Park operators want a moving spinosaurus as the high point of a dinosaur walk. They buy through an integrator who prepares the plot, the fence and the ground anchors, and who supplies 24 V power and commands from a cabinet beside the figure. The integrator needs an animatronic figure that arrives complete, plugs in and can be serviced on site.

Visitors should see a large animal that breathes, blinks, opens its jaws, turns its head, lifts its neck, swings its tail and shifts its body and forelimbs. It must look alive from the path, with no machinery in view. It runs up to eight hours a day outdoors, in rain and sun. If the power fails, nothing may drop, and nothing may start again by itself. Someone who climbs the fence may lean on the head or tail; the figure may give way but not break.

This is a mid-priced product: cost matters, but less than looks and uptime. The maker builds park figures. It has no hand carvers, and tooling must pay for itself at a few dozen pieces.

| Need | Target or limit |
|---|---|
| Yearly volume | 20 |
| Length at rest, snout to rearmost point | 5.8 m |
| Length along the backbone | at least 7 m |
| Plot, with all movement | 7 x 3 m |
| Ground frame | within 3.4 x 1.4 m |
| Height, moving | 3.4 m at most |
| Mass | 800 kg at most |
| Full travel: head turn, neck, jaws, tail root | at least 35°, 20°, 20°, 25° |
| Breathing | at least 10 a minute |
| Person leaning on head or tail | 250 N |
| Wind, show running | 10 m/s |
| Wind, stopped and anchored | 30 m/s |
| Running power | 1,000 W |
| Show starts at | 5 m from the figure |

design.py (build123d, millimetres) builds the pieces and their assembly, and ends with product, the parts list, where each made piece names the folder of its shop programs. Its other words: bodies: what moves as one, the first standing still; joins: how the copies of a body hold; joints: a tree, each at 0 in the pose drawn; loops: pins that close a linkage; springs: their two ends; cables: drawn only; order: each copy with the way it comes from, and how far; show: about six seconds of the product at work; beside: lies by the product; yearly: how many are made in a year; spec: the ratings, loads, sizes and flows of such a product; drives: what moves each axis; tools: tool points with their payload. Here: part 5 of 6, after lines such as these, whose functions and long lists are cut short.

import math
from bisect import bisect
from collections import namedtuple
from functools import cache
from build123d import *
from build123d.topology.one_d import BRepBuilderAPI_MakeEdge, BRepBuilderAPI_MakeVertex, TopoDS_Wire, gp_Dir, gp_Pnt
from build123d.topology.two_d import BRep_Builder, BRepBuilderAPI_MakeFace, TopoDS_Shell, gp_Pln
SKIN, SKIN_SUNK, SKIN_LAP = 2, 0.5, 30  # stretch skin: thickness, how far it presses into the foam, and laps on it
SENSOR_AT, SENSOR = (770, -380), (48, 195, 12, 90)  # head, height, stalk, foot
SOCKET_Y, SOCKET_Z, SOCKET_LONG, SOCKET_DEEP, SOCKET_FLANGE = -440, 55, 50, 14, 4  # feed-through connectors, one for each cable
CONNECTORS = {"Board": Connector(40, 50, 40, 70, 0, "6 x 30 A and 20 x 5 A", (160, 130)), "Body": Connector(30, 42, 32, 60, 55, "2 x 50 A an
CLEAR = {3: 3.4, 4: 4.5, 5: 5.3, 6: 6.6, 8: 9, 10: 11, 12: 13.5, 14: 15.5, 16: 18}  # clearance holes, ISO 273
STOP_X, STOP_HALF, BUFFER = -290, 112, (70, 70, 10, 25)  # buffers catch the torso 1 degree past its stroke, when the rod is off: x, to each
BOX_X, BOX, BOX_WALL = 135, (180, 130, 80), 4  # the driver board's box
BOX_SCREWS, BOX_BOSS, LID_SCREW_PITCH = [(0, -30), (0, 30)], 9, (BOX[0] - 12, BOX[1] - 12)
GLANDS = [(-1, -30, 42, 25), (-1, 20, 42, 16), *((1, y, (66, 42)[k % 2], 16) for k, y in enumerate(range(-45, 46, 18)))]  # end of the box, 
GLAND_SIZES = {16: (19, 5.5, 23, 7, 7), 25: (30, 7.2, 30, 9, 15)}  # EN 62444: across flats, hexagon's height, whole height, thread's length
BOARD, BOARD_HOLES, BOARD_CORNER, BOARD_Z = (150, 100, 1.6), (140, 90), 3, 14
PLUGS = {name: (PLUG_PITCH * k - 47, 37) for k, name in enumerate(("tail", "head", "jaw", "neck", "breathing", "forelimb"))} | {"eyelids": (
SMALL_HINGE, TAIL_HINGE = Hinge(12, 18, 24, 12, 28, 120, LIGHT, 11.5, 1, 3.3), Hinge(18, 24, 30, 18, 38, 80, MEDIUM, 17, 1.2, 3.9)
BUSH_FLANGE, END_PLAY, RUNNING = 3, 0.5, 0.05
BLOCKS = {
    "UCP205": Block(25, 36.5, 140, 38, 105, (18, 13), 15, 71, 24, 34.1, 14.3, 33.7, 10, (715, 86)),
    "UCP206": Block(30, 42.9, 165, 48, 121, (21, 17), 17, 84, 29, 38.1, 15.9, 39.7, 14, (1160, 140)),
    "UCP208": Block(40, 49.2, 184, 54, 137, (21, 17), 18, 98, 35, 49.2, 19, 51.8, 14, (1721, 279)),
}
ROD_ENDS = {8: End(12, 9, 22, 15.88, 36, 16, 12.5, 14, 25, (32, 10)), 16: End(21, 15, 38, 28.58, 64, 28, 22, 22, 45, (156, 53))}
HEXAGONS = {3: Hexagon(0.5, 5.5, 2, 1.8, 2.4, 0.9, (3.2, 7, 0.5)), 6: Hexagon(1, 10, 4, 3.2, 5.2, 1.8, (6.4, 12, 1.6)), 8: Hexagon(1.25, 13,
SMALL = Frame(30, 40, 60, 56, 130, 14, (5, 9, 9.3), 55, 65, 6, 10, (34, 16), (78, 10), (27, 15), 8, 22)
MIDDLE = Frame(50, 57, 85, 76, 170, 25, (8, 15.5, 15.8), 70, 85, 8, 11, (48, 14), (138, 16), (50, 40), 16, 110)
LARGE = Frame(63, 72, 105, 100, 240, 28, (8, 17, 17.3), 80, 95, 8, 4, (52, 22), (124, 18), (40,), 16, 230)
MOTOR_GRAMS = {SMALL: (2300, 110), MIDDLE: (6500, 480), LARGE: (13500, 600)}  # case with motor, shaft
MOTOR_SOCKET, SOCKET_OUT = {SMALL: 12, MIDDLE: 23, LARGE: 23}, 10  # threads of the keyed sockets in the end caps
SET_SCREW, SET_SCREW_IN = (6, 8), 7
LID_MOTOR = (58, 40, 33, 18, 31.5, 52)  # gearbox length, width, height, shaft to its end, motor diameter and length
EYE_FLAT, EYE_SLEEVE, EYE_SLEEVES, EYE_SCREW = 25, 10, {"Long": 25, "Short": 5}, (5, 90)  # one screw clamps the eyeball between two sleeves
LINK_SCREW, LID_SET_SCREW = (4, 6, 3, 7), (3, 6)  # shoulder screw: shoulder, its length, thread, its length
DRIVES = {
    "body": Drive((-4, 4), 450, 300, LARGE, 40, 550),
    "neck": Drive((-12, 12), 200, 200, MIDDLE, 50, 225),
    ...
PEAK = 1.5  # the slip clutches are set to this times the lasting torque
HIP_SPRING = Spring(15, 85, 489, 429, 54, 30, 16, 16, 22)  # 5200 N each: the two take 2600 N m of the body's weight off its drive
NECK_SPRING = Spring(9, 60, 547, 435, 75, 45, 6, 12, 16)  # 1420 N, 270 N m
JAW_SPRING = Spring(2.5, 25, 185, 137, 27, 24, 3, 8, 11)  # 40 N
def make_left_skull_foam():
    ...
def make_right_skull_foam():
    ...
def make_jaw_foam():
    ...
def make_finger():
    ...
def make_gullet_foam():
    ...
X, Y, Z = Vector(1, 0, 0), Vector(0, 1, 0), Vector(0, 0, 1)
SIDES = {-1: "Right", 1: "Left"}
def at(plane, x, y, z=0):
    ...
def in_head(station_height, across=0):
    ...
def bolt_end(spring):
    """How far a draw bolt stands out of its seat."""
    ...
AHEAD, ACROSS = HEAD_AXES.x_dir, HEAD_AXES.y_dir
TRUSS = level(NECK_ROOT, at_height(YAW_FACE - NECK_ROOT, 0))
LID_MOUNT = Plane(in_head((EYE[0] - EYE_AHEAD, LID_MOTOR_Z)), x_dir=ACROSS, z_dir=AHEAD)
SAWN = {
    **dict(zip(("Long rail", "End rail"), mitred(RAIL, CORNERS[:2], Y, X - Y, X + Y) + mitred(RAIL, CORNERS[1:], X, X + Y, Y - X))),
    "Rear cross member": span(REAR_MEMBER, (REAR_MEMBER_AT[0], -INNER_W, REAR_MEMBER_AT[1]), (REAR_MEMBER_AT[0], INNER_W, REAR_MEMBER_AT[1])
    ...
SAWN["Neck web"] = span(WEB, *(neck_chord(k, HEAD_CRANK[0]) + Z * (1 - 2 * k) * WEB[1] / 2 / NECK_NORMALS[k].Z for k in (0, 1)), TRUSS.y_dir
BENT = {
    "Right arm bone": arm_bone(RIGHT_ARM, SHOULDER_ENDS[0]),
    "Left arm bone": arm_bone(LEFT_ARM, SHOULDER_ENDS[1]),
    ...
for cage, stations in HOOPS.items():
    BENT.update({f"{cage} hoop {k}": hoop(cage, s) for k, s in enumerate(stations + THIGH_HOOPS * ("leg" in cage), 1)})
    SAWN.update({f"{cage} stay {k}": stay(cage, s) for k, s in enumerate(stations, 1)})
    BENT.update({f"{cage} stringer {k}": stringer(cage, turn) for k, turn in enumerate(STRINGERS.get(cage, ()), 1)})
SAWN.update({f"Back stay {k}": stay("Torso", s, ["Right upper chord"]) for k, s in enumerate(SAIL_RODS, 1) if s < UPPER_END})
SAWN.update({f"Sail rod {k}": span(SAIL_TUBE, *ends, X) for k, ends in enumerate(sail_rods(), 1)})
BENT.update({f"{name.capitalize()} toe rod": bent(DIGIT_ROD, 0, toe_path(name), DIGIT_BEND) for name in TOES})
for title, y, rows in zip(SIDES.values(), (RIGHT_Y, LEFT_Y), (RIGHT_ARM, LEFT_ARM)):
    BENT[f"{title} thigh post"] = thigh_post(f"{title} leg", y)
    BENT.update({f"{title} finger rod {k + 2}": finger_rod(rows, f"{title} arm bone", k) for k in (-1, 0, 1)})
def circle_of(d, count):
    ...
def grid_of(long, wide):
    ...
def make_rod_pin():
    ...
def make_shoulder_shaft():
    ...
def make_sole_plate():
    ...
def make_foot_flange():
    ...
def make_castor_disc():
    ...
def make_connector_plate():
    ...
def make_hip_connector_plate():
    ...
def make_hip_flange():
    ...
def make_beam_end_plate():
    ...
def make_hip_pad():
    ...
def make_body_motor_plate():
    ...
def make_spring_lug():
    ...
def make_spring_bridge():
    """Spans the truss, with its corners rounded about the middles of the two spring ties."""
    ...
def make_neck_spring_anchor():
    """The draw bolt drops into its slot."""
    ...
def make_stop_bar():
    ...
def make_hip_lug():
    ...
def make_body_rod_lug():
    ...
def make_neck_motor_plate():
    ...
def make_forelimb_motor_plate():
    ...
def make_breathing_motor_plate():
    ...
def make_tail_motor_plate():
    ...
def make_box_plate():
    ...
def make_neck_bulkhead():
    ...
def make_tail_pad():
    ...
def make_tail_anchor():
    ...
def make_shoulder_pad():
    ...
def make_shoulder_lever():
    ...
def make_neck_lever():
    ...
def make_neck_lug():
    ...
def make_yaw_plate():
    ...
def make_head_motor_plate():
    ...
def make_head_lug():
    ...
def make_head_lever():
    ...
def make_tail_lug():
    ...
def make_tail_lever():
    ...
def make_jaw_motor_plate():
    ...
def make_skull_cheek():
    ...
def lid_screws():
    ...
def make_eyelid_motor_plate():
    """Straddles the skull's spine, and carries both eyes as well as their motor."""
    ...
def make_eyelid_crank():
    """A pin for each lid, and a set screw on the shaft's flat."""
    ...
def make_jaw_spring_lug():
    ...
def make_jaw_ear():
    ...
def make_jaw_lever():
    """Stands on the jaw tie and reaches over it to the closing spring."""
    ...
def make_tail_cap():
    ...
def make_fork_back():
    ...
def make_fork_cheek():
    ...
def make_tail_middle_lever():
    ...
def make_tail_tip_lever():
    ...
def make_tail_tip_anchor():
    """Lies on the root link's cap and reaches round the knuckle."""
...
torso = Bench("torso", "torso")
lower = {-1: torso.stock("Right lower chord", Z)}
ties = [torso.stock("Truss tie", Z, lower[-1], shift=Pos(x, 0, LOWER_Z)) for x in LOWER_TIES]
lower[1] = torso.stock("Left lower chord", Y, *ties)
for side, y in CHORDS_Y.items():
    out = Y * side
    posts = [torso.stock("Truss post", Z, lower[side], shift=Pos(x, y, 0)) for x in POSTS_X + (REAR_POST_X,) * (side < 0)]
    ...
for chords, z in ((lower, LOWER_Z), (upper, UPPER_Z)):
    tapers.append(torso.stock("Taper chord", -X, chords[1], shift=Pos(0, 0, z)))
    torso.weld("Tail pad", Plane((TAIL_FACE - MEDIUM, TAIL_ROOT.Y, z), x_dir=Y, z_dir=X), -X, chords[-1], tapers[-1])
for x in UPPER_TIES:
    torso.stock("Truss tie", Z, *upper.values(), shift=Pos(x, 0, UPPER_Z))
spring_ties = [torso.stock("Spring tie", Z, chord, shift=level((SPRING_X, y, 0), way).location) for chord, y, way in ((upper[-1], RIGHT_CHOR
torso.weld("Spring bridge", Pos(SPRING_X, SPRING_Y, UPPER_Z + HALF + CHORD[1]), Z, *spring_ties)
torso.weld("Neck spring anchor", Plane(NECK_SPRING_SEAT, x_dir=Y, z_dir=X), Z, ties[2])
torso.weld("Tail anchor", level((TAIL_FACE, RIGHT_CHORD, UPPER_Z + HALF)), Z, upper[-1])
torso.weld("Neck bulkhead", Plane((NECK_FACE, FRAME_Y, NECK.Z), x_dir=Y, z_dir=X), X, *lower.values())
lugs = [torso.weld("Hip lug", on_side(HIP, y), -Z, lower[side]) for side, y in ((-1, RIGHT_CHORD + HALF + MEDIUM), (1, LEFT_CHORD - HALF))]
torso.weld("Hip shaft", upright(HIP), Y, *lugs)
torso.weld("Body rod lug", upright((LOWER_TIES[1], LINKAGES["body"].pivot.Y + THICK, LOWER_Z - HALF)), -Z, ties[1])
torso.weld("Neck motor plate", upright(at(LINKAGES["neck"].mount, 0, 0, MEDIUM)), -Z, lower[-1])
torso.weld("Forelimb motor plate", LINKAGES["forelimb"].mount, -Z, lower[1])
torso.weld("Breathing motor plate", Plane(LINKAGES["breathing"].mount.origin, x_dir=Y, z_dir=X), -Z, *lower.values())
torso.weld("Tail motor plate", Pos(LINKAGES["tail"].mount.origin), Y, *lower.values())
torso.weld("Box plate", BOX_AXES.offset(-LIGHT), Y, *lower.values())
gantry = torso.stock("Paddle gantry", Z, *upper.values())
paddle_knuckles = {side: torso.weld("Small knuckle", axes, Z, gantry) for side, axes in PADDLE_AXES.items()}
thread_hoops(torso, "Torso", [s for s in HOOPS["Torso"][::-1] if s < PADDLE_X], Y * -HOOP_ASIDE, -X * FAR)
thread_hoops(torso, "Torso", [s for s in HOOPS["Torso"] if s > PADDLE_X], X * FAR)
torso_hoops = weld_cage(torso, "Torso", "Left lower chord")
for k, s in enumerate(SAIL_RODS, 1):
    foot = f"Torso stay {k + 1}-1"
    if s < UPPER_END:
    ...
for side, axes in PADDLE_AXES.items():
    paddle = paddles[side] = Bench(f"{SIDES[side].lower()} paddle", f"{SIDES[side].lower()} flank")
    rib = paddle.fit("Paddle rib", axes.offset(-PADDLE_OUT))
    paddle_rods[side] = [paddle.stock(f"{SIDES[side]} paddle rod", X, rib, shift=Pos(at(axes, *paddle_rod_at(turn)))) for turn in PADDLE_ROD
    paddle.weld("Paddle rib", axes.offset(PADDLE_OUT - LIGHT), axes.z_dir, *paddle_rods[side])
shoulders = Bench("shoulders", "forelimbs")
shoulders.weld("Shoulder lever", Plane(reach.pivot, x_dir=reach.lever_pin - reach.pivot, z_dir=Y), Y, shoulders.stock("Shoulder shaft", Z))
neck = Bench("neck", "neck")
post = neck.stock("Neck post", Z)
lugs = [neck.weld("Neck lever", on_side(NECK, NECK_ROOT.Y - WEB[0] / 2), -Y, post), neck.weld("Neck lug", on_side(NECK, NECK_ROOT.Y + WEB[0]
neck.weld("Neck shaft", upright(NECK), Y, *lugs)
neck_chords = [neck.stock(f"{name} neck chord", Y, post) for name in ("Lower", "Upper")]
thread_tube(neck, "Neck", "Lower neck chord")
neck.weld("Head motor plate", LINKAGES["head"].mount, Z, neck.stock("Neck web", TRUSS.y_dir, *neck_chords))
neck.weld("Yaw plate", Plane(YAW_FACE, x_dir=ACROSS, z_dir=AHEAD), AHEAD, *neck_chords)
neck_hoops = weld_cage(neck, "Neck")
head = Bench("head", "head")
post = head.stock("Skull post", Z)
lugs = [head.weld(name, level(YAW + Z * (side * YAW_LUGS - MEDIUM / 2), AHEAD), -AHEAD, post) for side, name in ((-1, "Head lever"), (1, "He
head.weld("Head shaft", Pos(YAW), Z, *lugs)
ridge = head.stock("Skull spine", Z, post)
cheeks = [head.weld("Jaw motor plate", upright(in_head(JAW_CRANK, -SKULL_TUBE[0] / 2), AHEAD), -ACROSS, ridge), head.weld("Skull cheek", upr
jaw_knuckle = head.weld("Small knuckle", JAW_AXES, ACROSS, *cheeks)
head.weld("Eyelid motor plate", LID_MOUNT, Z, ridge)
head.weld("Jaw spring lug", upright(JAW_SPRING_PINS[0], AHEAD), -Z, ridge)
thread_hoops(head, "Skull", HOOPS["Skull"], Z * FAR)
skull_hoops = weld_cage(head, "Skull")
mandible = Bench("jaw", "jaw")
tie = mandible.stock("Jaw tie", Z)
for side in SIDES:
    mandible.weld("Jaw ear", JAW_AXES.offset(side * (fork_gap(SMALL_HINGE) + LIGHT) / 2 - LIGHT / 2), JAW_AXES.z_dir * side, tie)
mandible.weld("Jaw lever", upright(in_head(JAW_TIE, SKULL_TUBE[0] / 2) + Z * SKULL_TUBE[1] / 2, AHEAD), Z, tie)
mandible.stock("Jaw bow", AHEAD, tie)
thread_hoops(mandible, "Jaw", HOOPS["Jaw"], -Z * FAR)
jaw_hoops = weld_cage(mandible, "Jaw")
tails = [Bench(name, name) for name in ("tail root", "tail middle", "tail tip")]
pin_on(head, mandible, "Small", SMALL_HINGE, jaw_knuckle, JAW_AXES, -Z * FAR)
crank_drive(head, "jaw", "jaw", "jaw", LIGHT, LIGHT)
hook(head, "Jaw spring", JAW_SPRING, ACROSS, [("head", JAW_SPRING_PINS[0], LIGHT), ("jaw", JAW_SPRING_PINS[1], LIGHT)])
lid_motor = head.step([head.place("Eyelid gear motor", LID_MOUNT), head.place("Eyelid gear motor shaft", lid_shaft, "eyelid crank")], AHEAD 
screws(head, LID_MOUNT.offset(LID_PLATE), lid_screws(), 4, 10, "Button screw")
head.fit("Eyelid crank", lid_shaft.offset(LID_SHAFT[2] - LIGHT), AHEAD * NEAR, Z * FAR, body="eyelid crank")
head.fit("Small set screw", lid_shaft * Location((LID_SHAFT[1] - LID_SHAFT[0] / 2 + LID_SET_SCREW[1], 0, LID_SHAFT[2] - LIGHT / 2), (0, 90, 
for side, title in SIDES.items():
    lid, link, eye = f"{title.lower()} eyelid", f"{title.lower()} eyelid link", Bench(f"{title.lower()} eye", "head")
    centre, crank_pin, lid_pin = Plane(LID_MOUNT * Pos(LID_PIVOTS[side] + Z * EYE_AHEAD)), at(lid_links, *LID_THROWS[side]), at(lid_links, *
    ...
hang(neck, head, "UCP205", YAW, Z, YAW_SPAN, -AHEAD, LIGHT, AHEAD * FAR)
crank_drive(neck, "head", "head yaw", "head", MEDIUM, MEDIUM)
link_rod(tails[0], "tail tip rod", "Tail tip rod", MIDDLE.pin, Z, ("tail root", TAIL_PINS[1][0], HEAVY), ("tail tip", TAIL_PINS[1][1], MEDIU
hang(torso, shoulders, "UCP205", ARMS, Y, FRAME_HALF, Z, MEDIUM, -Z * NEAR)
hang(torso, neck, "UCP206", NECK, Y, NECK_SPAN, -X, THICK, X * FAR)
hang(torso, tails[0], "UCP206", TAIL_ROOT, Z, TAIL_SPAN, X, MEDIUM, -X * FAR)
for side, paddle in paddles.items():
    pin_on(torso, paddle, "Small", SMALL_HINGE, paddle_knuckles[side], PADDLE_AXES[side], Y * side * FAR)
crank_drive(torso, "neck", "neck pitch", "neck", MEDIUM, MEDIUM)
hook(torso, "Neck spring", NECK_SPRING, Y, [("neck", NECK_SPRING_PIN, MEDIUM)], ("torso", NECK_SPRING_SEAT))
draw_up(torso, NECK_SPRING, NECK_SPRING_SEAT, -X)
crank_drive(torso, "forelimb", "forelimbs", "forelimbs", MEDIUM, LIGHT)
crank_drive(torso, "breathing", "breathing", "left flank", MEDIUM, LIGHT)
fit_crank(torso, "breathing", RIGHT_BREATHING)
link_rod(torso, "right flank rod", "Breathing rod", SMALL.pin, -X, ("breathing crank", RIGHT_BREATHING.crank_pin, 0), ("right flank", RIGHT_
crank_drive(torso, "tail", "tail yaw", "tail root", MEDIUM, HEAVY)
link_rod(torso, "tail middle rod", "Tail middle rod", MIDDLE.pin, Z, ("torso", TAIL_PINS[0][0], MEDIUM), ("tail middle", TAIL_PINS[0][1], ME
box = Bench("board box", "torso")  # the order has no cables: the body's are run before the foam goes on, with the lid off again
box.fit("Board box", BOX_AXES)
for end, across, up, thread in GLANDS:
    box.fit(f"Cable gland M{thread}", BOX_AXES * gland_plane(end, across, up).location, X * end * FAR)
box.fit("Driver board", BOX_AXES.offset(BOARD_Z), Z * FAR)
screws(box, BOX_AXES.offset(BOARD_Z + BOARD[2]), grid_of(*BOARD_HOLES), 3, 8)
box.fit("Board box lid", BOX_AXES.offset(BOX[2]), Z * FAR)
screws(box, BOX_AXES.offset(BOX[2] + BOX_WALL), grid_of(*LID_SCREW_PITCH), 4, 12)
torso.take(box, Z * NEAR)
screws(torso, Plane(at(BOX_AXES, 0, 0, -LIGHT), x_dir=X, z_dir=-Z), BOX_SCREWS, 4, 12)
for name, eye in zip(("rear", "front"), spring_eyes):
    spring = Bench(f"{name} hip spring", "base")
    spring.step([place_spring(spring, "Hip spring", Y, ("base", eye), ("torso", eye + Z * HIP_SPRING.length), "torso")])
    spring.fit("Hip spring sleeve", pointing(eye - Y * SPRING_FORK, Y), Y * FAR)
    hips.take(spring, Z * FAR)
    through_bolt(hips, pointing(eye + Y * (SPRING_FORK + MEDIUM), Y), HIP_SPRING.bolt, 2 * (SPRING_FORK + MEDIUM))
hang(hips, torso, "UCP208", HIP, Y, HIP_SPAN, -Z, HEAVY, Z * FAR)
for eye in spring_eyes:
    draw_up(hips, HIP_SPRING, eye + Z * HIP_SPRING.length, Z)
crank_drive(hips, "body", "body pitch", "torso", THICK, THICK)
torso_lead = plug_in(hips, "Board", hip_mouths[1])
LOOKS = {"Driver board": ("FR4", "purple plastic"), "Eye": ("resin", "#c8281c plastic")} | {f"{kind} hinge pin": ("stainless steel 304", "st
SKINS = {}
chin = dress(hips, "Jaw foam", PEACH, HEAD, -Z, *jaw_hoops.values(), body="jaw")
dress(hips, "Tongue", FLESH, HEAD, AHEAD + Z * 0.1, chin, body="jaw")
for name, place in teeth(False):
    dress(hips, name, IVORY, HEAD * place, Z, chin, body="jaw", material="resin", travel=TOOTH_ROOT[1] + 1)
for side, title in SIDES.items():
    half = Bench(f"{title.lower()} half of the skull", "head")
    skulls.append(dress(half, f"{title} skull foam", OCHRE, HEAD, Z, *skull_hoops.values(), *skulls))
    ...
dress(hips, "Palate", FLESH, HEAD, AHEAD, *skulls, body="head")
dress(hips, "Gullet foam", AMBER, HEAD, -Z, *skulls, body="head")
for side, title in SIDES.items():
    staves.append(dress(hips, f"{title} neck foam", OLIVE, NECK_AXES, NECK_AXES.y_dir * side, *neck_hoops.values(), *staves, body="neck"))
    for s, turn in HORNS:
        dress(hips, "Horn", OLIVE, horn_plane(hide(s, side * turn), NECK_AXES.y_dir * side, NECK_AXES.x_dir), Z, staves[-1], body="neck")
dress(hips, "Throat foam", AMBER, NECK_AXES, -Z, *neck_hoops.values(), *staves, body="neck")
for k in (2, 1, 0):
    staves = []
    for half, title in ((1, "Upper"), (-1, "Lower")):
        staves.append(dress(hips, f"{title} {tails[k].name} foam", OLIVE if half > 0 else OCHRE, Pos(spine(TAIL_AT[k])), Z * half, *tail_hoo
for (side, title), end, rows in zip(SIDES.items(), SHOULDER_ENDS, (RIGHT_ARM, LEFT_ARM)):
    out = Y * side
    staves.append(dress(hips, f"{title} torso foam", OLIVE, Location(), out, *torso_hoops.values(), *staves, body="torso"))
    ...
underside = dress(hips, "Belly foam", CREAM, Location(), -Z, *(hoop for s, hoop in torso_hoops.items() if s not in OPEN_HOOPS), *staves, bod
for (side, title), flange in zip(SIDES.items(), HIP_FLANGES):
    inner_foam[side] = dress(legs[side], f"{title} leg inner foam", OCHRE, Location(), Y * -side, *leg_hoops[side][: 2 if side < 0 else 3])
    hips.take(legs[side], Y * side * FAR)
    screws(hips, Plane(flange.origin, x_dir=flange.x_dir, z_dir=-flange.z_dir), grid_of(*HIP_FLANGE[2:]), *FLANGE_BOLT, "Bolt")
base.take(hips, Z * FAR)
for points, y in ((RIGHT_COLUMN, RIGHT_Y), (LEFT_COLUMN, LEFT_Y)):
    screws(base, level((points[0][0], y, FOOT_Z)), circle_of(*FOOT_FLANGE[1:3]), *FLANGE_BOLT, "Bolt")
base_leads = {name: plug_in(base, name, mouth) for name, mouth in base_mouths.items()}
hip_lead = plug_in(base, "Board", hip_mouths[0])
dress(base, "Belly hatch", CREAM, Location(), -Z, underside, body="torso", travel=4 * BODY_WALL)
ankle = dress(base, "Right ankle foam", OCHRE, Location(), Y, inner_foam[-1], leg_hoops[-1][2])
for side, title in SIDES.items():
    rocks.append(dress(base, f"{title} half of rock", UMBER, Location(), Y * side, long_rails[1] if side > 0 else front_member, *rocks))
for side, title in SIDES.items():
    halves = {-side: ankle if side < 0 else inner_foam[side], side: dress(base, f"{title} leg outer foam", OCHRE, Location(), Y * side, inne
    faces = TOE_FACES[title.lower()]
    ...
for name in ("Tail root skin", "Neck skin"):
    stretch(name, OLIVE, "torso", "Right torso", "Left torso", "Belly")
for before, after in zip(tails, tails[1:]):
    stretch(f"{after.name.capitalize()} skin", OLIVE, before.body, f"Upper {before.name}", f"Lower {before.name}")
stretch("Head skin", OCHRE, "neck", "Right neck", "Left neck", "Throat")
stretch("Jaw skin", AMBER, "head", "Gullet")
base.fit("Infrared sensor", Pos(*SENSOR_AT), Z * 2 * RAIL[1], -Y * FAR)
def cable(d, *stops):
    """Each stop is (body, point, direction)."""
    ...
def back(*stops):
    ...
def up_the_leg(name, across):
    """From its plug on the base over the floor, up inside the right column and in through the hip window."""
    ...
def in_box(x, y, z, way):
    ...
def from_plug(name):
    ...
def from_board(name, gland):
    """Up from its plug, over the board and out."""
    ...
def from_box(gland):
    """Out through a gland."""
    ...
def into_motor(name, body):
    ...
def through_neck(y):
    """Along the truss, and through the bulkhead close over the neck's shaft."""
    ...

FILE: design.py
# Supply rails, all from the control box beside the figure, which is left out with its mains supplies, player and stop button.
# Peak currents are those at which the clutches slip, with motors of 75 % efficiency:
#   24 V 49 A peak on 6 x 2.5 mm2 from a 60 A fuse, with 20 signal cores -> hip connector -> driver board
#   24 V 0.1 A -> infrared sensor, whose contact starts the show
# The stop button cuts both motor rails and the board's enable line, and nothing moves again until the player commands it.
# Driver board, a fuse and a braking half bridge with speed control for each crank motor; two more cores take its park switch back to the player,
# which stops an axis that is late there:
#   neck 16.7 A peak and tail 12.5 A on 1.5 mm2; jaw 6.7 A, forelimbs 5 A, head 3.8 A, breathing 3.3 A on 1 mm2; eyelids 0.5 A, reversing, and their encoder on 0.5 mm2
# The cables are tied to the frame every 300 mm, with a loop of 40 mm at each joint; ties and loops are left undrawn
CABLES = [
    cable(12, *up_the_leg("Body", 9), ("base", (-545, -150, 1440), Y + X / 2), ("base", (-480, 20, 1428), Y + X / 3), into_motor("body", "base")),
    cable(15, *up_the_leg("Board", -7), ("base", (-590, -175, 1425), Y - Z), ("base", (-560, -105, 1365), Y + X / 2 - Z / 3), *back(hip_lead)),
    cable(15, torso_lead, ("base", (-235, -85, 1385), X + Z / 2), ("torso", (-110, -75, 1470), X + Z / 2), ("torso", (-45, -35, 1560), Z), *back(*from_box(0))),
    cable(8, from_plug("supply"), in_box(PLUGS["supply"][0] + 6, -16, 42, -Y), from_box(0)[0]),  # in the box, that cable's cores part two ways
    cable(6, from_plug("commands"), in_box(-30, -38, 48, -X + Y / 5), from_box(0)[0]),
    cable(7, *from_board("tail", 1), ("torso", (-125, -10, 1630), -X - Y / 3), into_motor("tail", "torso")),
    cable(7, *from_board("neck", 5), ("torso", (400, -15, 1610), X - Y / 3 - Z / 2), ("torso", (480, -45, 1510), -Z - Y / 4), into_motor("neck", "torso")),
    cable(7, *from_board("jaw", 4), *through_neck(34), ("neck", at(TRUSS, 420, -45, 1590), TRUSS.x_dir), ("neck", in_head((-50, 1640), -50), AHEAD + Z / 2), ("head", in_head((120, 1755), -50), AHEAD), into_motor("jaw", "head")),
    cable(7, *from_board("eyelids", 2), *through_neck(44), ("neck", at(TRUSS, 380, 45, 1630), TRUSS.x_dir), ("neck", in_head((-50, 1635), 50), AHEAD), ("head", in_head((90, 1690), 45), AHEAD + Z), ("head", in_head((260, 1780), 55), AHEAD + Z / 3), ("head", at(LID_MOUNT, LID_MOTOR[0] - LID_MOTOR[3] + LID_MOTOR[5] - NEAR, 0, -(LID_MOTOR[2] + LID_MOTOR[4]) / 2), AHEAD)),
    cable(7, *from_board("head", 3), *through_neck(54), ("neck", at(TRUSS, 235, 85, 1572), TRUSS.x_dir), into_motor("head", "neck")),
    cable(7, *from_board("forelimb", 7), ("torso", (480, 55, 1625), X), ("torso", (555, 62, 1550), -Z), ("torso", (563, 92, 1515), Y - Z / 2), into_motor("forelimb", "torso")),
    cable(7, *from_board("breathing", 6), ("torso", (300, 40, 1580), -Z), ("torso", (300, 55, 1310), -Z), into_motor("breathing", "torso")),
    cable(4, base_leads["Sensor"], ("base", (-675, SOCKET_Y - 75, 30), -Y - Z), ("base", (-580, SOCKET_Y - 100, 3), X), ("base", (450, SOCKET_Y - 100, 3), X), ("base", (SENSOR_AT[0] - SENSOR[3] / 2, SENSOR_AT[1], 3), X)),
]


# ---------------------------------------------------------------- what is bought, and what is made
def tapped(d, start, end, pitch=None, male=False):
    return {"male": male, "d": d, "pitch": pitch or {3: 0.5, 4: 0.7}.get(d) or HEXAGONS[d].pitch, "from": list(start), "to": list(end)}


def unit(name, material, finish, grams, *threads):
    return {"bought": name, "material": material, "finish": finish, "grams": grams} | ({"threads": list(threads)} if threads else {})


def draw_thread(spring):
    return tapped(spring.bolt, *((0, 0, z) for z in (spring.eye + spring.coil, spring.length + bolt_end(spring))), male=True)


STANDARDS = {"Bolt": "ISO4017", "Screw": "ISO4762", "Button screw": "ISO7380", "Nut": "ISO4032", "Thin nut": "ISO4035", "Lock nut": "ISO7040", "Washer": "ISO7089"}
BOUGHT = {name: {"bought": f"{STANDARDS[kind]} {size}"} for name in PLACES for kind, _, size in [name.rpartition(" ")] if kind in STANDARDS}
BOUGHT |= {name: {"bought": "ISO4026 M{}x{}".format(*size)} for name, size in (("Set screw", SET_SCREW), ("Small set screw", LID_SET_SCREW))}
for name, block in BLOCKS.items():
    sold_as = f"{name} pillow block bearing, bore {block.bore}, set-screw ring"
    BOUGHT[f"{name} housing"] = unit(sold_as, "cast iron", "green paint", block.grams[0])
    BOUGHT[f"{name} inner ring"] = unit(sold_as, "bearing steel 100Cr6", "bright steel", block.grams[1], tapped(SET_SCREW[0], *((0, d / 2, grub_height(block)) for d in (block.rim, block.bore))))
for size, end in ROD_ENDS.items():
    sold_as = f"female rod end M{size}, right-hand, bore {size}, PTFE-lined, maintenance-free"
    BOUGHT[f"Rod end M{size}"] = unit(sold_as, "zinc steel", "zinc steel", end.grams[0], tapped(size, (end.reach, 0, 0), (end.reach - end.thread, 0, 0)))
    BOUGHT[f"Rod end ball M{size}"] = unit(sold_as, "bearing steel", "chrome", end.grams[1])
for name, drive in DRIVES.items():
    frame, sold_as = drive.frame, f"DC worm gear motor 24 V {drive.watts} W, {drive.ratio}:1, self-locking, {'two shafts with opposed keys, ' * (name == 'breathing')}with slip clutch set to {PEAK * crank_torque(drive):.0f} N m, park switch, M{MOTOR_SOCKET[drive.frame]} socket and suppression capacitors, IP65"
    BOUGHT[f"{name.capitalize()} gear motor"] = unit(sold_as, "aluminium A380", "#2f5d9b paint", MOTOR_GRAMS[frame][0], *(tapped(frame.screw, (x, y, 0), (x, y, -2 * frame.screw)) for x, y in circle_of(frame.circle, 4)), tapped(MOTOR_SOCKET[frame], motor_lead(frame), Vector(motor_lead(frame)) - X * SOCKET_OUT, 1, male=True))
    BOUGHT[f"{name.capitalize()} gear motor shaft"] = unit(sold_as, "steel C45", "bright steel", MOTOR_GRAMS[frame][1])
for kind, hinge, grams in (("Small", SMALL_HINGE, (15, 0.5)), ("Tail", TAIL_HINGE, (28, 1.1))):
    BOUGHT[f"{kind} bush"] = unit(f"flanged sintered bush {hinge.pin} x {hinge.bore} x {hinge.bush}, flange {hinge.flange} x {BUSH_FLANGE}", "sintered bronze", "bronze", grams[0])
    BOUGHT[f"{kind} circlip"] = unit(f"shaft circlip DIN 471 {hinge.pin} x {hinge.clip}, groove {hinge.groove} x {hinge.clip + 0.1:g}", "spring steel", "blackened spring steel", grams[1]) | {"flexible": True}
for thread, takes, grams in ((16, "4.5 to 10", 6.4), (25, "9 to 17", 19)):
    BOUGHT[f"Cable gland M{thread}"] = unit(f"cable gland M{thread} x 1.5 without locknut, for cable of {takes} mm, nylon, IP68", "PA6", "black plastic", grams, tapped(thread, (0, 0, 0), (0, 0, -GLAND_SIZES[thread][3]), 1.5, male=True))
for name, spring, grams in (("Hip spring", HIP_SPRING, 23), ("Neck spring", NECK_SPRING, 4.6), ("Jaw spring", JAW_SPRING, 1.3)):
    BOUGHT[f"{name} sleeve"] = unit(f"steel spacer, bore {spring.bolt + 0.2}, outside {spring.sleeve}, {spring.thick + 2 * END_PLAY:g} long", "zinc steel", "zinc steel", grams)
for kind, long in EYE_SLEEVES.items():
    BOUGHT[f"{kind} eye sleeve"] = unit(f"stainless spacer, bore {CLEAR[EYE_SCREW[0]]}, outside {EYE_SLEEVE}, {long} long", "stainless steel 304", "stainless steel", round(0.44 * long, 1))
for thread, amps, grams in ((12, 12, 45), (23, 40, 150)):
    BOUGHT[f"Motor plug M{thread}"] = unit(f"elbow power plug M{thread} x 1, 4 poles, {amps} A, keyed, IP67", "zinc", "black plastic", grams, tapped(thread, (0, 0, 0), (0, 0, SOCKET_OUT + 1), 1))
for name, size in CONNECTORS.items():
    kind, thread = f"shell {size.barrel}, {size.contacts}, keyed, IP67", size.barrel - 6
    BOUGHT[f"{name} connector"] = unit(f"circular feed-through connector, {kind}", "zinc", "black paint", size.grams[0], *(tapped(thread, (0, 0, side * SOCKET_LONG / 2), (0, 0, side * (SOCKET_LONG / 2 - SOCKET_DEEP)), 1) for side in SIDES))
    BOUGHT[f"{name} cable plug"] = unit(f"circular cable plug with cable clamp, {kind}", "zinc", "black paint", size.grams[1], tapped(thread, (0, 0, 0), (0, 0, 1 - SOCKET_DEEP), 1, male=True))
SKIN_GRAMS = {"hip": 470, "shoulder": 280, "flank": 900, "tail root": 600, "tail middle": 300, "tail tip": 190, "neck": 560, "head": 390, "jaw": 140}
for name, colour in SKINS.items():
    BOUGHT[name] = unit(f"silicone-faced stretch fabric, {SKIN} thick, by the metre, cut to fit", "fabric", f"{colour} plastic", next(grams for place, grams in SKIN_GRAMS.items() if place in name.lower()))
LID_UNIT, BOX_UNIT = "DC worm gear motor 24 V 6 W, 30 rpm, 1.8 N m, with Hall encoder, plug and suppression capacitors, IP65", "die-cast box 180 x 130 x 84 with tapped entries, gasket and vent, IP65"  # plug, gasket and vent are left undrawn
BOUGHT |= {
    "Eyelid gear motor": unit(LID_UNIT, "zinc", "zinc steel", 390, *(tapped(4, (x, y, 0), (x, y, -7)) for x, y in lid_screws())),
    "Eyelid gear motor shaft": unit(LID_UNIT, "steel C45", "bright steel", 24),
    "Hip spring": unit("extension spring 15 x 85 with screwed-in eye and M16 draw bolt, 21 active coils, free length 435, 72 N/mm, initial tension 1300 N, EN 10270-1 DH", "spring steel", "black paint", 9100, draw_thread(HIP_SPRING)),
    "Neck spring": unit("extension spring 9 x 60 with screwed-in eye and M12 draw bolt, 36 active coils, free length 472, 14 N/mm, initial tension 370 N, EN 10270-1 DH", "spring steel", "zinc steel", 3850, draw_thread(NECK_SPRING)),
    "Buffer": unit("rubber buffer 70 x 70 with one stud M10 x 25", "rubber NR", "black rubber", 380, tapped(BUFFER[2], (0, 0, 0), (0, 0, -BUFFER[3]), male=True)),
    "Large washer": unit("large washer ISO7093 M8, 24 x 2", "mild steel", "zinc steel", 6.2),
    "Shoulder screw": unit("shoulder screw 4 x 6, M3, 12.9", "alloy steel 12.9", "blackened steel", 1.7, tapped(LINK_SCREW[2], (0, 0, 0), (0, 0, -LINK_SCREW[3]), male=True)),
    "Jaw spring": unit("extension spring 2.5 x 25 with screwed-in eyes, 40 active coils, free length 158, 0.87 N/mm, initial tension 17 N, EN 10270-1 DH", "spring steel", "zinc steel", 150),
    "Board box": unit(
        BOX_UNIT, "aluminium A380", "grey paint", 800,
        *(tapped(3, (x, y, BOARD_Z), (x, y, BOARD_Z - 8)) for x, y in grid_of(*BOARD_HOLES)),
        *(tapped(4, (x, y, BOX[2]), (x, y, BOX[2] - 10)) for x, y in grid_of(*LID_SCREW_PITCH)),
        *(tapped(4, (x, y, 0), (x, y, BOX_BOSS - 1.5)) for x, y in BOX_SCREWS),
        *(tapped(thread, *(at(gland_plane(*place), 0, 0, z) for z in (0, -GLAND_SIZES[thread][3])), 1.5) for *place, thread in GLANDS),
    ),
    "Board box lid": unit(BOX_UNIT, "aluminium A380", "grey paint", 250),
    "Foot grommet": unit("rubber cable sleeve, bore 78, for an 88 hole, 32 long", "rubber EPDM", "black rubber", 48),
    "Edge trim": unit("rubber edge trim, U 9 x 10 for a 5 edge, 370 long", "rubber EPDM", "black rubber", 22),
    "Infrared sensor": unit("passive infrared sensor 24 V on a floor stand, 9 m, IP65", "ABS", "black plastic", 350),
}
PUSH_RODS = {f"{name.capitalize()} rod": drive.frame.pin for name, drive in DRIVES.items()} | {"Tail middle rod": MIDDLE.pin, "Tail tip rod": MIDDLE.pin}
SLENDER = ("Skull post", "Skull spine", "Jaw bow", "Tail tip spine", "Shoulder shaft", "Right arm bone", "Left arm bone", "Sail rod", "Right thigh post", "Left thigh post")
GRADES = {name: "mild steel S235" for name in SAWN | BENT if not name.startswith(SLENDER)} | dict.fromkeys([*PUSH_RODS, "Rod pin"], "alloy steel 42CrMo4") | dict.fromkeys(CRANKS.values(), "steel C45")
PIECES = {}
for name in PLACES:  # plates, shafts and the slender ends that a visitor can lean on are S355
    material, finish = LOOKS.get(name, (GRADES.get(name, "structural steel S355"), "black paint" if any(f"{name}-1" in join for join in JOINS if join[2] == "weld") else "zinc steel"))
    PIECES[name] = BOUGHT.get(name) or {"folder": name.lower().replace(" ", "_"), "material": material, "finish": finish}


def copies(name, piece):
    return [Compound.cast(piece.wrapped.Moved(place.wrapped)) for place in PLACES[name]]


if __name__ == "__main__":
    assembly = Compound(children=[
        *copies("Long rail", make_long_rail()),  # Long rail
        *copies("Front cross member", make_front_cross_member()),  # Front cross member
        *copies("Rear cross member", make_rear_cross_member()),  # Rear cross member
        *copies("End rail", make_end_rail()),  # End rail
        *copies("Corner brace", make_corner_brace()),  # Corner brace
        *copies("Sole plate", make_sole_plate()),  # Sole plate
        *copies("Castor sleeve", make_castor_sleeve()),  # Castor sleeve
        *copies("Left castor socket", make_left_castor_socket()),  # Left castor socket
        *copies("Castor disc", make_castor_disc()),  # Castor disc
        *copies("Right castor socket", make_right_castor_socket()),  # Right castor socket
        *copies("Connector plate", make_connector_plate()),  # Connector plate
        *copies("Board connector", make_connector("Board")),  # Board connector
        *copies("Body connector", make_connector("Body")),  # Body connector
        *copies("Sensor connector", make_connector("Sensor")),  # Sensor connector
        *copies("Board cable plug", make_cable_plug("Board")),  # Board cable plug
        *copies("Body cable plug", make_cable_plug("Body")),  # Body cable plug
        *copies("Sensor cable plug", make_cable_plug("Sensor")),  # Sensor cable plug
        *copies("Foot grommet", make_foot_grommet()),  # Foot grommet
        *copies("Foot flange", make_foot_flange()),  # Foot flange
        *copies("Right foot tube", make_right_foot_tube()),  # Right foot tube
        *copies("Right leg hoop 3", make_right_leg_hoop(3)),  # Right leg hoop 3
        *copies("Right shin tube", make_right_shin_tube()),  # Right shin tube
        *copies("Right leg hoop 2", make_right_leg_hoop(2)),  # Right leg hoop 2
        *copies("Right leg hoop 1", make_right_leg_hoop(1)),  # Right leg hoop 1
        *copies("Right thigh tube", make_right_thigh_tube()),  # Right thigh tube
        *copies("Hip flange", make_hip_flange()),  # Hip flange
        *copies("Right leg stay 1", make_right_leg_stay(1)),  # Right leg stay 1
        *copies("Right leg stay 2", make_right_leg_stay(2)),  # Right leg stay 2
        *copies("Right leg stay 3", make_right_leg_stay(3)),  # Right leg stay 3
        *copies("Right leg stringer 1", make_right_leg_stringer(1)),  # Right leg stringer 1
        *copies("Right leg stringer 2", make_right_leg_stringer(2)),  # Right leg stringer 2
        *copies("Right leg hoop 4", make_right_leg_hoop(4)),  # Right leg hoop 4
        *copies("Right leg hoop 5", make_right_leg_hoop(5)),  # Right leg hoop 5
        *copies("Right leg hoop 6", make_right_leg_hoop(6)),  # Right leg hoop 6
        *copies("Left post tube", make_left_post_tube()),  # Left post tube
        *copies("Left foot tube", make_left_foot_tube()),  # Left foot tube
        *copies("Left leg hoop 3", make_left_leg_hoop(3)),  # Left leg hoop 3
        *copies("Left shin tube", make_left_shin_tube()),  # Left shin tube
        *copies("Left leg hoop 2", make_left_leg_hoop(2)),  # Left leg hoop 2
        *copies("Left leg hoop 1", make_left_leg_hoop(1)),  # Left leg hoop 1
        *copies("Left thigh tube", make_left_thigh_tube()),  # Left thigh tube
        *copies("Left leg stay 1", make_left_leg_stay(1)),  # Left leg stay 1

        *copies("Left leg stay 2", make_left_leg_stay(2)),  # Left leg stay 2
        *copies("Left leg stay 3", make_left_leg_stay(3)),  # Left leg stay 3
        *copies("Left leg stringer 1", make_left_leg_stringer(1)),  # Left leg stringer 1
        *copies("Left leg stringer 2", make_left_leg_stringer(2)),  # Left leg stringer 2
        *copies("Left leg hoop 4", make_left_leg_hoop(4)),  # Left leg hoop 4
        *copies("Left leg hoop 5", make_left_leg_hoop(5)),  # Left leg hoop 5
        *copies("Left leg hoop 6", make_left_leg_hoop(6)),  # Left leg hoop 6
        *copies("Right thigh post", make_thigh_post(-1)),  # Right thigh post
        *copies("Left thigh post", make_thigh_post(1)),  # Left thigh post
        *copies("Right inner toe rod", make_toe_rod("Right inner")),  # Right inner toe rod
        *copies("Right middle toe rod", make_toe_rod("Right middle")),  # Right middle toe rod
        *copies("Right outer toe rod", make_toe_rod("Right outer")),  # Right outer toe rod
        *copies("Right dew toe rod", make_toe_rod("Right dew")),  # Right dew toe rod
        *copies("Left inner toe rod", make_toe_rod("Left inner")),  # Left inner toe rod
        *copies("Left middle toe rod", make_toe_rod("Left middle")),  # Left middle toe rod
        *copies("Left outer toe rod", make_toe_rod("Left outer")),  # Left outer toe rod
        *copies("Left dew toe rod", make_toe_rod("Left dew")),  # Left dew toe rod
        *copies("Edge trim", make_edge_trim()),  # Edge trim
        *copies("Hip beam", make_hip_beam()),  # Hip beam
        *copies("Beam end plate", make_beam_end_plate()),  # Beam end plate
        *copies("Hip pad", make_hip_pad()),  # Hip pad
        *copies("Body drive arm", make_body_drive_arm()),  # Body drive arm
        *copies("Body motor plate", make_body_motor_plate()),  # Body motor plate
        *copies("Spring arm", make_spring_arm()),  # Spring arm
        *copies("Spring lug", make_spring_lug()),  # Spring lug
        *copies("Stop bar", make_stop_bar()),  # Stop bar
        *copies("Buffer", make_buffer()),  # Buffer
        *copies("Hip connector plate", make_hip_connector_plate()),  # Hip connector plate
        *copies("Right lower chord", make_right_lower_chord()),  # Right lower chord
        *copies("Truss tie", make_truss_tie()),  # Truss tie
        *copies("Left lower chord", make_left_lower_chord()),  # Left lower chord
        *copies("Truss post", make_truss_post()),  # Truss post
        *copies("Truss diagonal", make_truss_diagonal()),  # Truss diagonal
        *copies("Truss strut", make_truss_strut()),  # Truss strut
        *copies("Right upper chord", make_right_upper_chord()),  # Right upper chord
        *copies("Raker post", make_raker_post()),  # Raker post
        *copies("Raker", make_raker()),  # Raker
        *copies("Shoulder dropper", make_shoulder_dropper()),  # Shoulder dropper
        *copies("Shoulder pad", make_shoulder_pad()),  # Shoulder pad
        *copies("Left upper chord", make_left_upper_chord()),  # Left upper chord
        *copies("Taper chord", make_taper_chord()),  # Taper chord
        *copies("Tail pad", make_tail_pad()),  # Tail pad
        *copies("Spring tie", make_spring_tie()),  # Spring tie
        *copies("Spring bridge", make_spring_bridge()),  # Spring bridge
        *copies("Neck spring anchor", make_neck_spring_anchor()),  # Neck spring anchor
        *copies("Tail anchor", make_tail_anchor()),  # Tail anchor
        *copies("Neck bulkhead", make_neck_bulkhead()),  # Neck bulkhead
        *copies("Hip lug", make_hip_lug()),  # Hip lug
        *copies("Hip shaft", make_hip_shaft()),  # Hip shaft
        *copies("Body rod lug", make_body_rod_lug()),  # Body rod lug
        *copies("Neck motor plate", make_neck_motor_plate()),  # Neck motor plate
        *copies("Forelimb motor plate", make_forelimb_motor_plate()),  # Forelimb motor plate
        *copies("Breathing motor plate", make_breathing_motor_plate()),  # Breathing motor plate
        *copies("Tail motor plate", make_tail_motor_plate()),  # Tail motor plate
        *copies("Box plate", make_box_plate()),  # Box plate
        *copies("Paddle gantry", make_paddle_gantry()),  # Paddle gantry
        *copies("Small knuckle", make_small_knuckle()),  # Small knuckle
        *copies("Torso hoop 6", make_torso_hoop(6)),  # Torso hoop 6
        *copies("Torso hoop 5", make_torso_hoop(5)),  # Torso hoop 5
        *copies("Torso hoop 4", make_torso_hoop(4)),  # Torso hoop 4
        *copies("Torso hoop 3", make_torso_hoop(3)),  # Torso hoop 3
        *copies("Torso hoop 2", make_torso_hoop(2)),  # Torso hoop 2
        *copies("Torso hoop 1", make_torso_hoop(1)),  # Torso hoop 1
        *copies("Torso hoop 7", make_torso_hoop(7)),  # Torso hoop 7
        *copies("Torso hoop 8", make_torso_hoop(8)),  # Torso hoop 8
        *copies("Torso hoop 9", make_torso_hoop(9)),  # Torso hoop 9
        *copies("Torso stay 1", make_torso_stay(1)),  # Torso stay 1
        *copies("Torso stay 2", make_torso_stay(2)),  # Torso stay 2
        *copies("Torso stay 3", make_torso_stay(3)),  # Torso stay 3
        *copies("Torso stay 4", make_torso_stay(4)),  # Torso stay 4
        *copies("Torso stay 5", make_torso_stay(5)),  # Torso stay 5
        *copies("Torso stay 6", make_torso_stay(6)),  # Torso stay 6
        *copies("Torso stay 7", make_torso_stay(7)),  # Torso stay 7
        *copies("Torso stay 8", make_torso_stay(8)),  # Torso stay 8
        *copies("Torso stay 9", make_torso_stay(9)),  # Torso stay 9
        *copies("Torso stringer 1", make_torso_stringer(1)),  # Torso stringer 1
        *copies("Torso stringer 2", make_torso_stringer(2)),  # Torso stringer 2
        *copies("Torso stringer 3", make_torso_stringer(3)),  # Torso stringer 3
        *copies("Torso stringer 4", make_torso_stringer(4)),  # Torso stringer 4
        *copies("Back stay 1", make_back_stay(1)),  # Back stay 1
        *copies("Sail tie", make_sail_tie()),  # Sail tie
        *copies("Sail rod 1", make_sail_rod(1)),  # Sail rod 1
        *copies("Back stay 2", make_back_stay(2)),  # Back stay 2
        *copies("Sail rod 2", make_sail_rod(2)),  # Sail rod 2
        *copies("Back stay 3", make_back_stay(3)),  # Back stay 3
        *copies("Sail rod 3", make_sail_rod(3)),  # Sail rod 3
        *copies("Back stay 4", make_back_stay(4)),  # Back stay 4
        *copies("Sail rod 4", make_sail_rod(4)),  # Sail rod 4
        *copies("Back stay 5", make_back_stay(5)),  # Back stay 5
        *copies("Sail rod 5", make_sail_rod(5)),  # Sail rod 5
        *copies("Back stay 6", make_back_stay(6)),  # Back stay 6
        *copies("Sail rod 6", make_sail_rod(6)),  # Sail rod 6
        *copies("Sail rod 7", make_sail_rod(7)),  # Sail rod 7
        *copies("Paddle rib", make_paddle_rib()),  # Paddle rib
        *copies("Right paddle rod", make_paddle_rod(-1)),  # Right paddle rod
        *copies("Left paddle rod", make_paddle_rod(1)),  # Left paddle rod
        *copies("Shoulder shaft", make_shoulder_shaft()),  # Shoulder shaft
        *copies("Shoulder lever", make_shoulder_lever()),  # Shoulder lever
        *copies("Neck post", make_neck_post()),  # Neck post
        *copies("Neck lever", make_neck_lever()),  # Neck lever
        *copies("Neck lug", make_neck_lug()),  # Neck lug
        *copies("Neck shaft", make_neck_shaft()),  # Neck shaft
        *copies("Lower neck chord", make_lower_neck_chord()),  # Lower neck chord
        *copies("Upper neck chord", make_upper_neck_chord()),  # Upper neck chord
        *copies("Neck hoop 1", make_neck_hoop(1)),  # Neck hoop 1
        *copies("Neck hoop 2", make_neck_hoop(2)),  # Neck hoop 2
        *copies("Neck hoop 3", make_neck_hoop(3)),  # Neck hoop 3
        *copies("Neck hoop 4", make_neck_hoop(4)),  # Neck hoop 4
        *copies("Neck web", make_neck_web()),  # Neck web
        *copies("Head motor plate", make_head_motor_plate()),  # Head motor plate
        *copies("Yaw plate", make_yaw_plate()),  # Yaw plate
        *copies("Neck stay 1", make_neck_stay(1)),  # Neck stay 1
        *copies("Neck stay 2", make_neck_stay(2)),  # Neck stay 2
        *copies("Neck stay 3", make_neck_stay(3)),  # Neck stay 3
        *copies("Neck stay 4", make_neck_stay(4)),  # Neck stay 4
        *copies("Neck stringer 1", make_neck_stringer(1)),  # Neck stringer 1
        *copies("Neck stringer 2", make_neck_stringer(2)),  # Neck stringer 2
        *copies("Neck stringer 3", make_neck_stringer(3)),  # Neck stringer 3
        *copies("Neck stringer 4", make_neck_stringer(4)),  # Neck stringer 4
        *copies("Skull post", make_skull_post()),  # Skull post
        *copies("Head lever", make_head_lever()),  # Head lever
        *copies("Head lug", make_head_lug()),  # Head lug
        *copies("Head shaft", make_head_shaft()),  # Head shaft
        *copies("Skull spine", make_skull_spine()),  # Skull spine
        *copies("Jaw motor plate", make_jaw_motor_plate()),  # Jaw motor plate
        *copies("Skull cheek", make_skull_cheek()),  # Skull cheek
        *copies("Eyelid motor plate", make_eyelid_motor_plate()),  # Eyelid motor plate
        *copies("Jaw spring lug", make_jaw_spring_lug()),  # Jaw spring lug
        *copies("Skull hoop 1", make_skull_hoop(1)),  # Skull hoop 1
        *copies("Skull hoop 2", make_skull_hoop(2)),  # Skull hoop 2
        *copies("Skull hoop 3", make_skull_hoop(3)),  # Skull hoop 3
        *copies("Skull hoop 4", make_skull_hoop(4)),  # Skull hoop 4
        *copies("Skull stay 1", make_skull_stay(1)),  # Skull stay 1
        *copies("Skull stay 2", make_skull_stay(2)),  # Skull stay 2
        *copies("Skull stay 3", make_skull_stay(3)),  # Skull stay 3
        *copies("Skull stay 4", make_skull_stay(4)),  # Skull stay 4
        *copies("Jaw tie", make_jaw_tie()),  # Jaw tie
        *copies("Jaw ear", make_jaw_ear()),  # Jaw ear
        *copies("Jaw lever", make_jaw_lever()),  # Jaw lever
        *copies("Jaw bow", make_jaw_bow()),  # Jaw bow
        *copies("Jaw hoop 1", make_jaw_hoop(1)),  # Jaw hoop 1
        *copies("Jaw hoop 2", make_jaw_hoop(2)),  # Jaw hoop 2
        *copies("Jaw hoop 3", make_jaw_hoop(3)),  # Jaw hoop 3
        *copies("Jaw stay 1", make_jaw_stay(1)),  # Jaw stay 1
        *copies("Jaw stay 2", make_jaw_stay(2)),  # Jaw stay 2
        *copies("Jaw stay 3", make_jaw_stay(3)),  # Jaw stay 3
        *copies("Tail post", make_tail_post()),  # Tail post
        *copies("Tail lever", make_tail_lever()),  # Tail lever
        *copies("Tail lug", make_tail_lug()),  # Tail lug
        *copies("Tail shaft", make_tail_shaft()),  # Tail shaft
        *copies("Fork back", make_fork_back()),  # Fork back
        *copies("Fork cheek", make_fork_cheek()),  # Fork cheek
        *copies("Tail middle lever", make_tail_middle_lever()),  # Tail middle lever
        *copies("Tail root spine", make_tail_root_spine()),  # Tail root spine
        *copies("Tail root hoop 1", make_tail_root_hoop(1)),  # Tail root hoop 1
        *copies("Tail root hoop 2", make_tail_root_hoop(2)),  # Tail root hoop 2
        *copies("Tail root hoop 3", make_tail_root_hoop(3)),  # Tail root hoop 3
        *copies("Tail middle spine", make_tail_middle_spine()),  # Tail middle spine
        *copies("Tail middle hoop 1", make_tail_middle_hoop(1)),  # Tail middle hoop 1
        *copies("Tail middle hoop 2", make_tail_middle_hoop(2)),  # Tail middle hoop 2
        *copies("Tail middle hoop 3", make_tail_middle_hoop(3)),  # Tail middle hoop 3
        *copies("Tail tip spine", make_tail_tip_spine()),  # Tail tip spine
        *copies("Tail tip hoop 3", make_tail_tip_hoop(3)),  # Tail tip hoop 3
        *copies("Tail tip hoop 2", make_tail_tip_hoop(2)),  # Tail tip hoop 2
        *copies("Tail tip hoop 1", make_tail_tip_hoop(1)),  # Tail tip hoop 1
        *copies("Tail tip lever", make_tail_tip_lever()),  # Tail tip lever
        *copies("Tail cap", make_tail_cap()),  # Tail cap
        *copies("Tail knuckle", make_tail_knuckle()),  # Tail knuckle
        *copies("Tail tip anchor", make_tail_tip_anchor()),  # Tail tip anchor
        *copies("Tail root stay 1", make_tail_root_stay(1)),  # Tail root stay 1
        *copies("Tail root stay 2", make_tail_root_stay(2)),  # Tail root stay 2
        *copies("Tail root stay 3", make_tail_root_stay(3)),  # Tail root stay 3
        *copies("Tail root stringer 1", make_tail_root_stringer(1)),  # Tail root stringer 1
        *copies("Tail root stringer 2", make_tail_root_stringer(2)),  # Tail root stringer 2
        *copies("Tail root stringer 3", make_tail_root_stringer(3)),  # Tail root stringer 3
        *copies("Tail root stringer 4", make_tail_root_stringer(4)),  # Tail root stringer 4
        *copies("Tail middle stay 1", make_tail_middle_stay(1)),  # Tail middle stay 1
        *copies("Tail middle stay 2", make_tail_middle_stay(2)),  # Tail middle stay 2
        *copies("Tail middle stay 3", make_tail_middle_stay(3)),  # Tail middle stay 3
        *copies("Tail middle stringer 1", make_tail_middle_stringer(1)),  # Tail middle stringer 1
        *copies("Tail middle stringer 2", make_tail_middle_stringer(2)),  # Tail middle stringer 2
        *copies("Tail middle stringer 3", make_tail_middle_stringer(3)),  # Tail middle stringer 3
        *copies("Tail middle stringer 4", make_tail_middle_stringer(4)),  # Tail middle stringer 4
        *copies("Tail tip stay 1", make_tail_tip_stay(1)),  # Tail tip stay 1
        *copies("Tail tip stay 2", make_tail_tip_stay(2)),  # Tail tip stay 2
        *copies("Tail tip stay 3", make_tail_tip_stay(3)),  # Tail tip stay 3
        *copies("Small bush", make_bush(SMALL_HINGE)),  # Small bush
        *copies("Small hinge pin", make_small_hinge_pin()),  # Small hinge pin
        *copies("Small circlip", make_circlip(SMALL_HINGE)),  # Small circlip
        *copies("Jaw gear motor", make_gear_motor(SMALL)),  # Jaw gear motor
        *copies("Jaw gear motor shaft", make_gear_motor_shaft(SMALL)),  # Jaw gear motor shaft
        *copies("Screw M6x16", make_cap_screw(6, 16)),  # Screw M6x16
        *copies("Small crank", make_small_crank()),  # Small crank
        *copies("Set screw", make_set_screw(*SET_SCREW)),  # Set screw
        *copies("Jaw rod", make_jaw_rod()),  # Jaw rod
        *copies("Thin nut M8", make_hex_nut(8, thin=True)),  # Thin nut M8
        *copies("Rod end M8", make_rod_end(8)),  # Rod end M8
        *copies("Rod end ball M8", make_rod_end_ball(8)),  # Rod end ball M8
        *copies("Bolt M8x25", make_hex_bolt(8, 25)),  # Bolt M8x25
        *copies("Bolt M8x35", make_hex_bolt(8, 35)),  # Bolt M8x35
        *copies("Lock nut M8", make_hex_nut(8, locking=True)),  # Lock nut M8
        *copies("Jaw spring", make_tension_spring(JAW_SPRING, draw_bolt=False)),  # Jaw spring
        *copies("Jaw spring sleeve", make_spring_sleeve(JAW_SPRING)),  # Jaw spring sleeve
        *copies("Eyelid gear motor", make_eyelid_gear_motor()),  # Eyelid gear motor
        *copies("Eyelid gear motor shaft", make_eyelid_gear_motor_shaft()),  # Eyelid gear motor shaft
        *copies("Button screw M4x10", make_button_screw(4, 10)),  # Button screw M4x10
        *copies("Eyelid crank", make_eyelid_crank()),  # Eyelid crank
        *copies("Small set screw", make_set_screw(*LID_SET_SCREW)),  # Small set screw
        *copies("Eyelid link", make_eyelid_link()),  # Eyelid link
        *copies("Shoulder screw", make_shoulder_screw()),  # Shoulder screw
        *copies("Nut M3", make_hex_nut(3)),  # Nut M3
        *copies("Long eye sleeve", make_eye_sleeve("Long")),  # Long eye sleeve
        *copies("Short eye sleeve", make_eye_sleeve("Short")),  # Short eye sleeve
        *copies("Screw M5x90", make_cap_screw(*EYE_SCREW)),  # Screw M5x90
        *copies("Motor plug M12", make_motor_plug(12)),  # Motor plug M12
        *copies("Motor plug M23", make_motor_plug(23)),  # Motor plug M23
        *copies("Screw M4x12", make_cap_screw(4, 12)),  # Screw M4x12
        *copies("UCP205 housing", make_block_housing("UCP205")),  # UCP205 housing
        *copies("UCP205 inner ring", make_block_ring("UCP205")),  # UCP205 inner ring
        *copies("Washer M10", make_washer(10)),  # Washer M10
        *copies("Bolt M10x40", make_hex_bolt(10, 40)),  # Bolt M10x40
        *copies("Lock nut M10", make_hex_nut(10, locking=True)),  # Lock nut M10
        *copies("Head gear motor", make_gear_motor(SMALL)),  # Head gear motor
        *copies("Head gear motor shaft", make_gear_motor_shaft(SMALL)),  # Head gear motor shaft
        *copies("Head rod", make_head_rod()),  # Head rod
        *copies("Tail bush", make_bush(TAIL_HINGE)),  # Tail bush
        *copies("Tail hinge pin", make_tail_hinge_pin()),  # Tail hinge pin
        *copies("Tail circlip", make_circlip(TAIL_HINGE)),  # Tail circlip
        *copies("Tail tip rod", make_tail_tip_rod()),  # Tail tip rod
        *copies("Thin nut M16", make_hex_nut(16, thin=True)),  # Thin nut M16
        *copies("Rod end M16", make_rod_end(16)),  # Rod end M16
        *copies("Rod end ball M16", make_rod_end_ball(16)),  # Rod end ball M16
        *copies("Bolt M16x65", make_hex_bolt(16, 65)),  # Bolt M16x65
        *copies("Lock nut M16", make_hex_nut(16, locking=True)),  # Lock nut M16
        *copies("Bolt M16x60", make_hex_bolt(16, 60)),  # Bolt M16x60
        *copies("UCP206 housing", make_block_housing("UCP206")),  # UCP206 housing
        *copies("UCP206 inner ring", make_block_ring("UCP206")),  # UCP206 inner ring
        *copies("Washer M14", make_washer(14)),  # Washer M14
        *copies("Bolt M14x55", make_hex_bolt(14, 55)),  # Bolt M14x55
        *copies("Lock nut M14", make_hex_nut(14, locking=True)),  # Lock nut M14
        *copies("Neck gear motor", make_gear_motor(MIDDLE)),  # Neck gear motor
        *copies("Neck gear motor shaft", make_gear_motor_shaft(MIDDLE)),  # Neck gear motor shaft
        *copies("Screw M8x20", make_cap_screw(8, 20)),  # Screw M8x20
        *copies("Middle crank", make_middle_crank()),  # Middle crank
        *copies("Neck rod", make_neck_rod()),  # Neck rod
        *copies("Bolt M16x45", make_hex_bolt(16, 45)),  # Bolt M16x45
        *copies("Neck spring", make_tension_spring(NECK_SPRING, draw_bolt=True)),  # Neck spring
        *copies("Hip spring", make_tension_spring(HIP_SPRING, draw_bolt=True)),  # Hip spring
        *copies("Thin nut M12", make_hex_nut(12, thin=True)),  # Thin nut M12
        *copies("Neck spring sleeve", make_spring_sleeve(NECK_SPRING)),  # Neck spring sleeve
        *copies("Hip spring sleeve", make_spring_sleeve(HIP_SPRING)),  # Hip spring sleeve
        *copies("Washer M12", make_washer(12)),  # Washer M12
        *copies("Washer M16", make_washer(16)),  # Washer M16
        *copies("Nut M12", make_hex_nut(12)),  # Nut M12
        *copies("Nut M16", make_hex_nut(16)),  # Nut M16
        *copies("Bolt M12x40", make_hex_bolt(12, 40)),  # Bolt M12x40
        *copies("Lock nut M12", make_hex_nut(12, locking=True)),  # Lock nut M12
        *copies("Forelimb gear motor", make_gear_motor(SMALL)),  # Forelimb gear motor
        *copies("Forelimb gear motor shaft", make_gear_motor_shaft(SMALL)),  # Forelimb gear motor shaft
        *copies("Forelimb rod", make_forelimb_rod()),  # Forelimb rod
        *copies("Breathing gear motor", make_gear_motor(SMALL)),  # Breathing gear motor
        *copies("Breathing gear motor shaft", make_gear_motor_shaft(SMALL, both_ends=True)),  # Breathing gear motor shaft
        *copies("Breathing rod", make_breathing_rod()),  # Breathing rod
        *copies("Tail gear motor", make_gear_motor(MIDDLE)),  # Tail gear motor
        *copies("Tail gear motor shaft", make_gear_motor_shaft(MIDDLE)),  # Tail gear motor shaft
        *copies("Tail rod", make_tail_rod()),  # Tail rod
        *copies("Tail middle rod", make_tail_middle_rod()),  # Tail middle rod
        *copies("Board box", make_board_box()),  # Board box
        *copies("Cable gland M25", make_gland(25)),  # Cable gland M25
        *copies("Cable gland M16", make_gland(16)),  # Cable gland M16
        *copies("Driver board", make_driver_board()),  # Driver board
        *copies("Screw M3x8", make_cap_screw(3, 8)),  # Screw M3x8
        *copies("Board box lid", make_board_box_lid()),  # Board box lid
        *copies("UCP208 housing", make_block_housing("UCP208")),  # UCP208 housing
        *copies("UCP208 inner ring", make_block_ring("UCP208")),  # UCP208 inner ring
        *copies("Body gear motor", make_gear_motor(LARGE)),  # Body gear motor
        *copies("Body gear motor shaft", make_gear_motor_shaft(LARGE)),  # Body gear motor shaft
        *copies("Screw M8x25", make_cap_screw(8, 25)),  # Screw M8x25
        *copies("Large crank", make_large_crank()),  # Large crank
        *copies("Rod pin", make_rod_pin()),  # Rod pin
        *copies("Large washer", make_large_washer()),  # Large washer
        *copies("Body rod", make_body_rod()),  # Body rod
        *copies("Jaw foam", make_jaw_foam()),  # Jaw foam
        *copies("Tongue", make_tongue()),  # Tongue
        *copies("Short tooth", make_short_tooth()),  # Short tooth
        *copies("Tooth", make_tooth()),  # Tooth
        *copies("Long tooth", make_long_tooth()),  # Long tooth
        *copies("Right skull foam", make_right_skull_foam()),  # Right skull foam
        *copies("Eye", make_eye()),  # Eye
        *copies("Right eyelid", make_right_eyelid()),  # Right eyelid
        *copies("Horn", make_horn()),  # Horn
        *copies("Left skull foam", make_left_skull_foam()),  # Left skull foam
        *copies("Left eyelid", make_left_eyelid()),  # Left eyelid
        *copies("Palate", make_palate()),  # Palate
        *copies("Gullet foam", make_gullet_foam()),  # Gullet foam
        *copies("Right neck foam", make_right_neck_foam()),  # Right neck foam
        *copies("Left neck foam", make_left_neck_foam()),  # Left neck foam
        *copies("Throat foam", make_throat_foam()),  # Throat foam
        *copies("Upper tail tip foam", make_upper_tail_tip_foam()),  # Upper tail tip foam
        *copies("Lower tail tip foam", make_lower_tail_tip_foam()),  # Lower tail tip foam
        *copies("Upper tail middle foam", make_upper_tail_middle_foam()),  # Upper tail middle foam
        *copies("Lower tail middle foam", make_lower_tail_middle_foam()),  # Lower tail middle foam
        *copies("Upper tail root foam", make_upper_tail_root_foam()),  # Upper tail root foam
        *copies("Lower tail root foam", make_lower_tail_root_foam()),  # Lower tail root foam
        *copies("Right torso foam", make_right_torso_foam()),  # Right torso foam
        *copies("Right flank foam", make_right_flank_foam()),  # Right flank foam
        *copies("Right sail foam", make_right_sail_foam()),  # Right sail foam
        *copies("Right arm bone", make_right_arm_bone()),  # Right arm bone
        *copies("Right finger rod 1", make_finger_rod(-1, 1)),  # Right finger rod 1
        *copies("Right finger rod 2", make_finger_rod(-1, 2)),  # Right finger rod 2
        *copies("Right finger rod 3", make_finger_rod(-1, 3)),  # Right finger rod 3

        *copies("Right arm inner foam", make_right_arm_inner_foam()),  # Right arm inner foam
        *copies("Right arm outer foam", make_right_arm_outer_foam()),  # Right arm outer foam
        *copies("Finger", make_finger()),  # Finger
        *copies("Small claw", make_small_claw()),  # Small claw
        *copies("Bolt M8x45", make_hex_bolt(8, 45)),  # Bolt M8x45
        *copies("Left torso foam", make_left_torso_foam()),  # Left torso foam
        *copies("Left flank foam", make_left_flank_foam()),  # Left flank foam
        *copies("Left sail foam", make_left_sail_foam()),  # Left sail foam
        *copies("Left arm bone", make_left_arm_bone()),  # Left arm bone
        *copies("Left finger rod 1", make_finger_rod(1, 1)),  # Left finger rod 1
        *copies("Left finger rod 2", make_finger_rod(1, 2)),  # Left finger rod 2
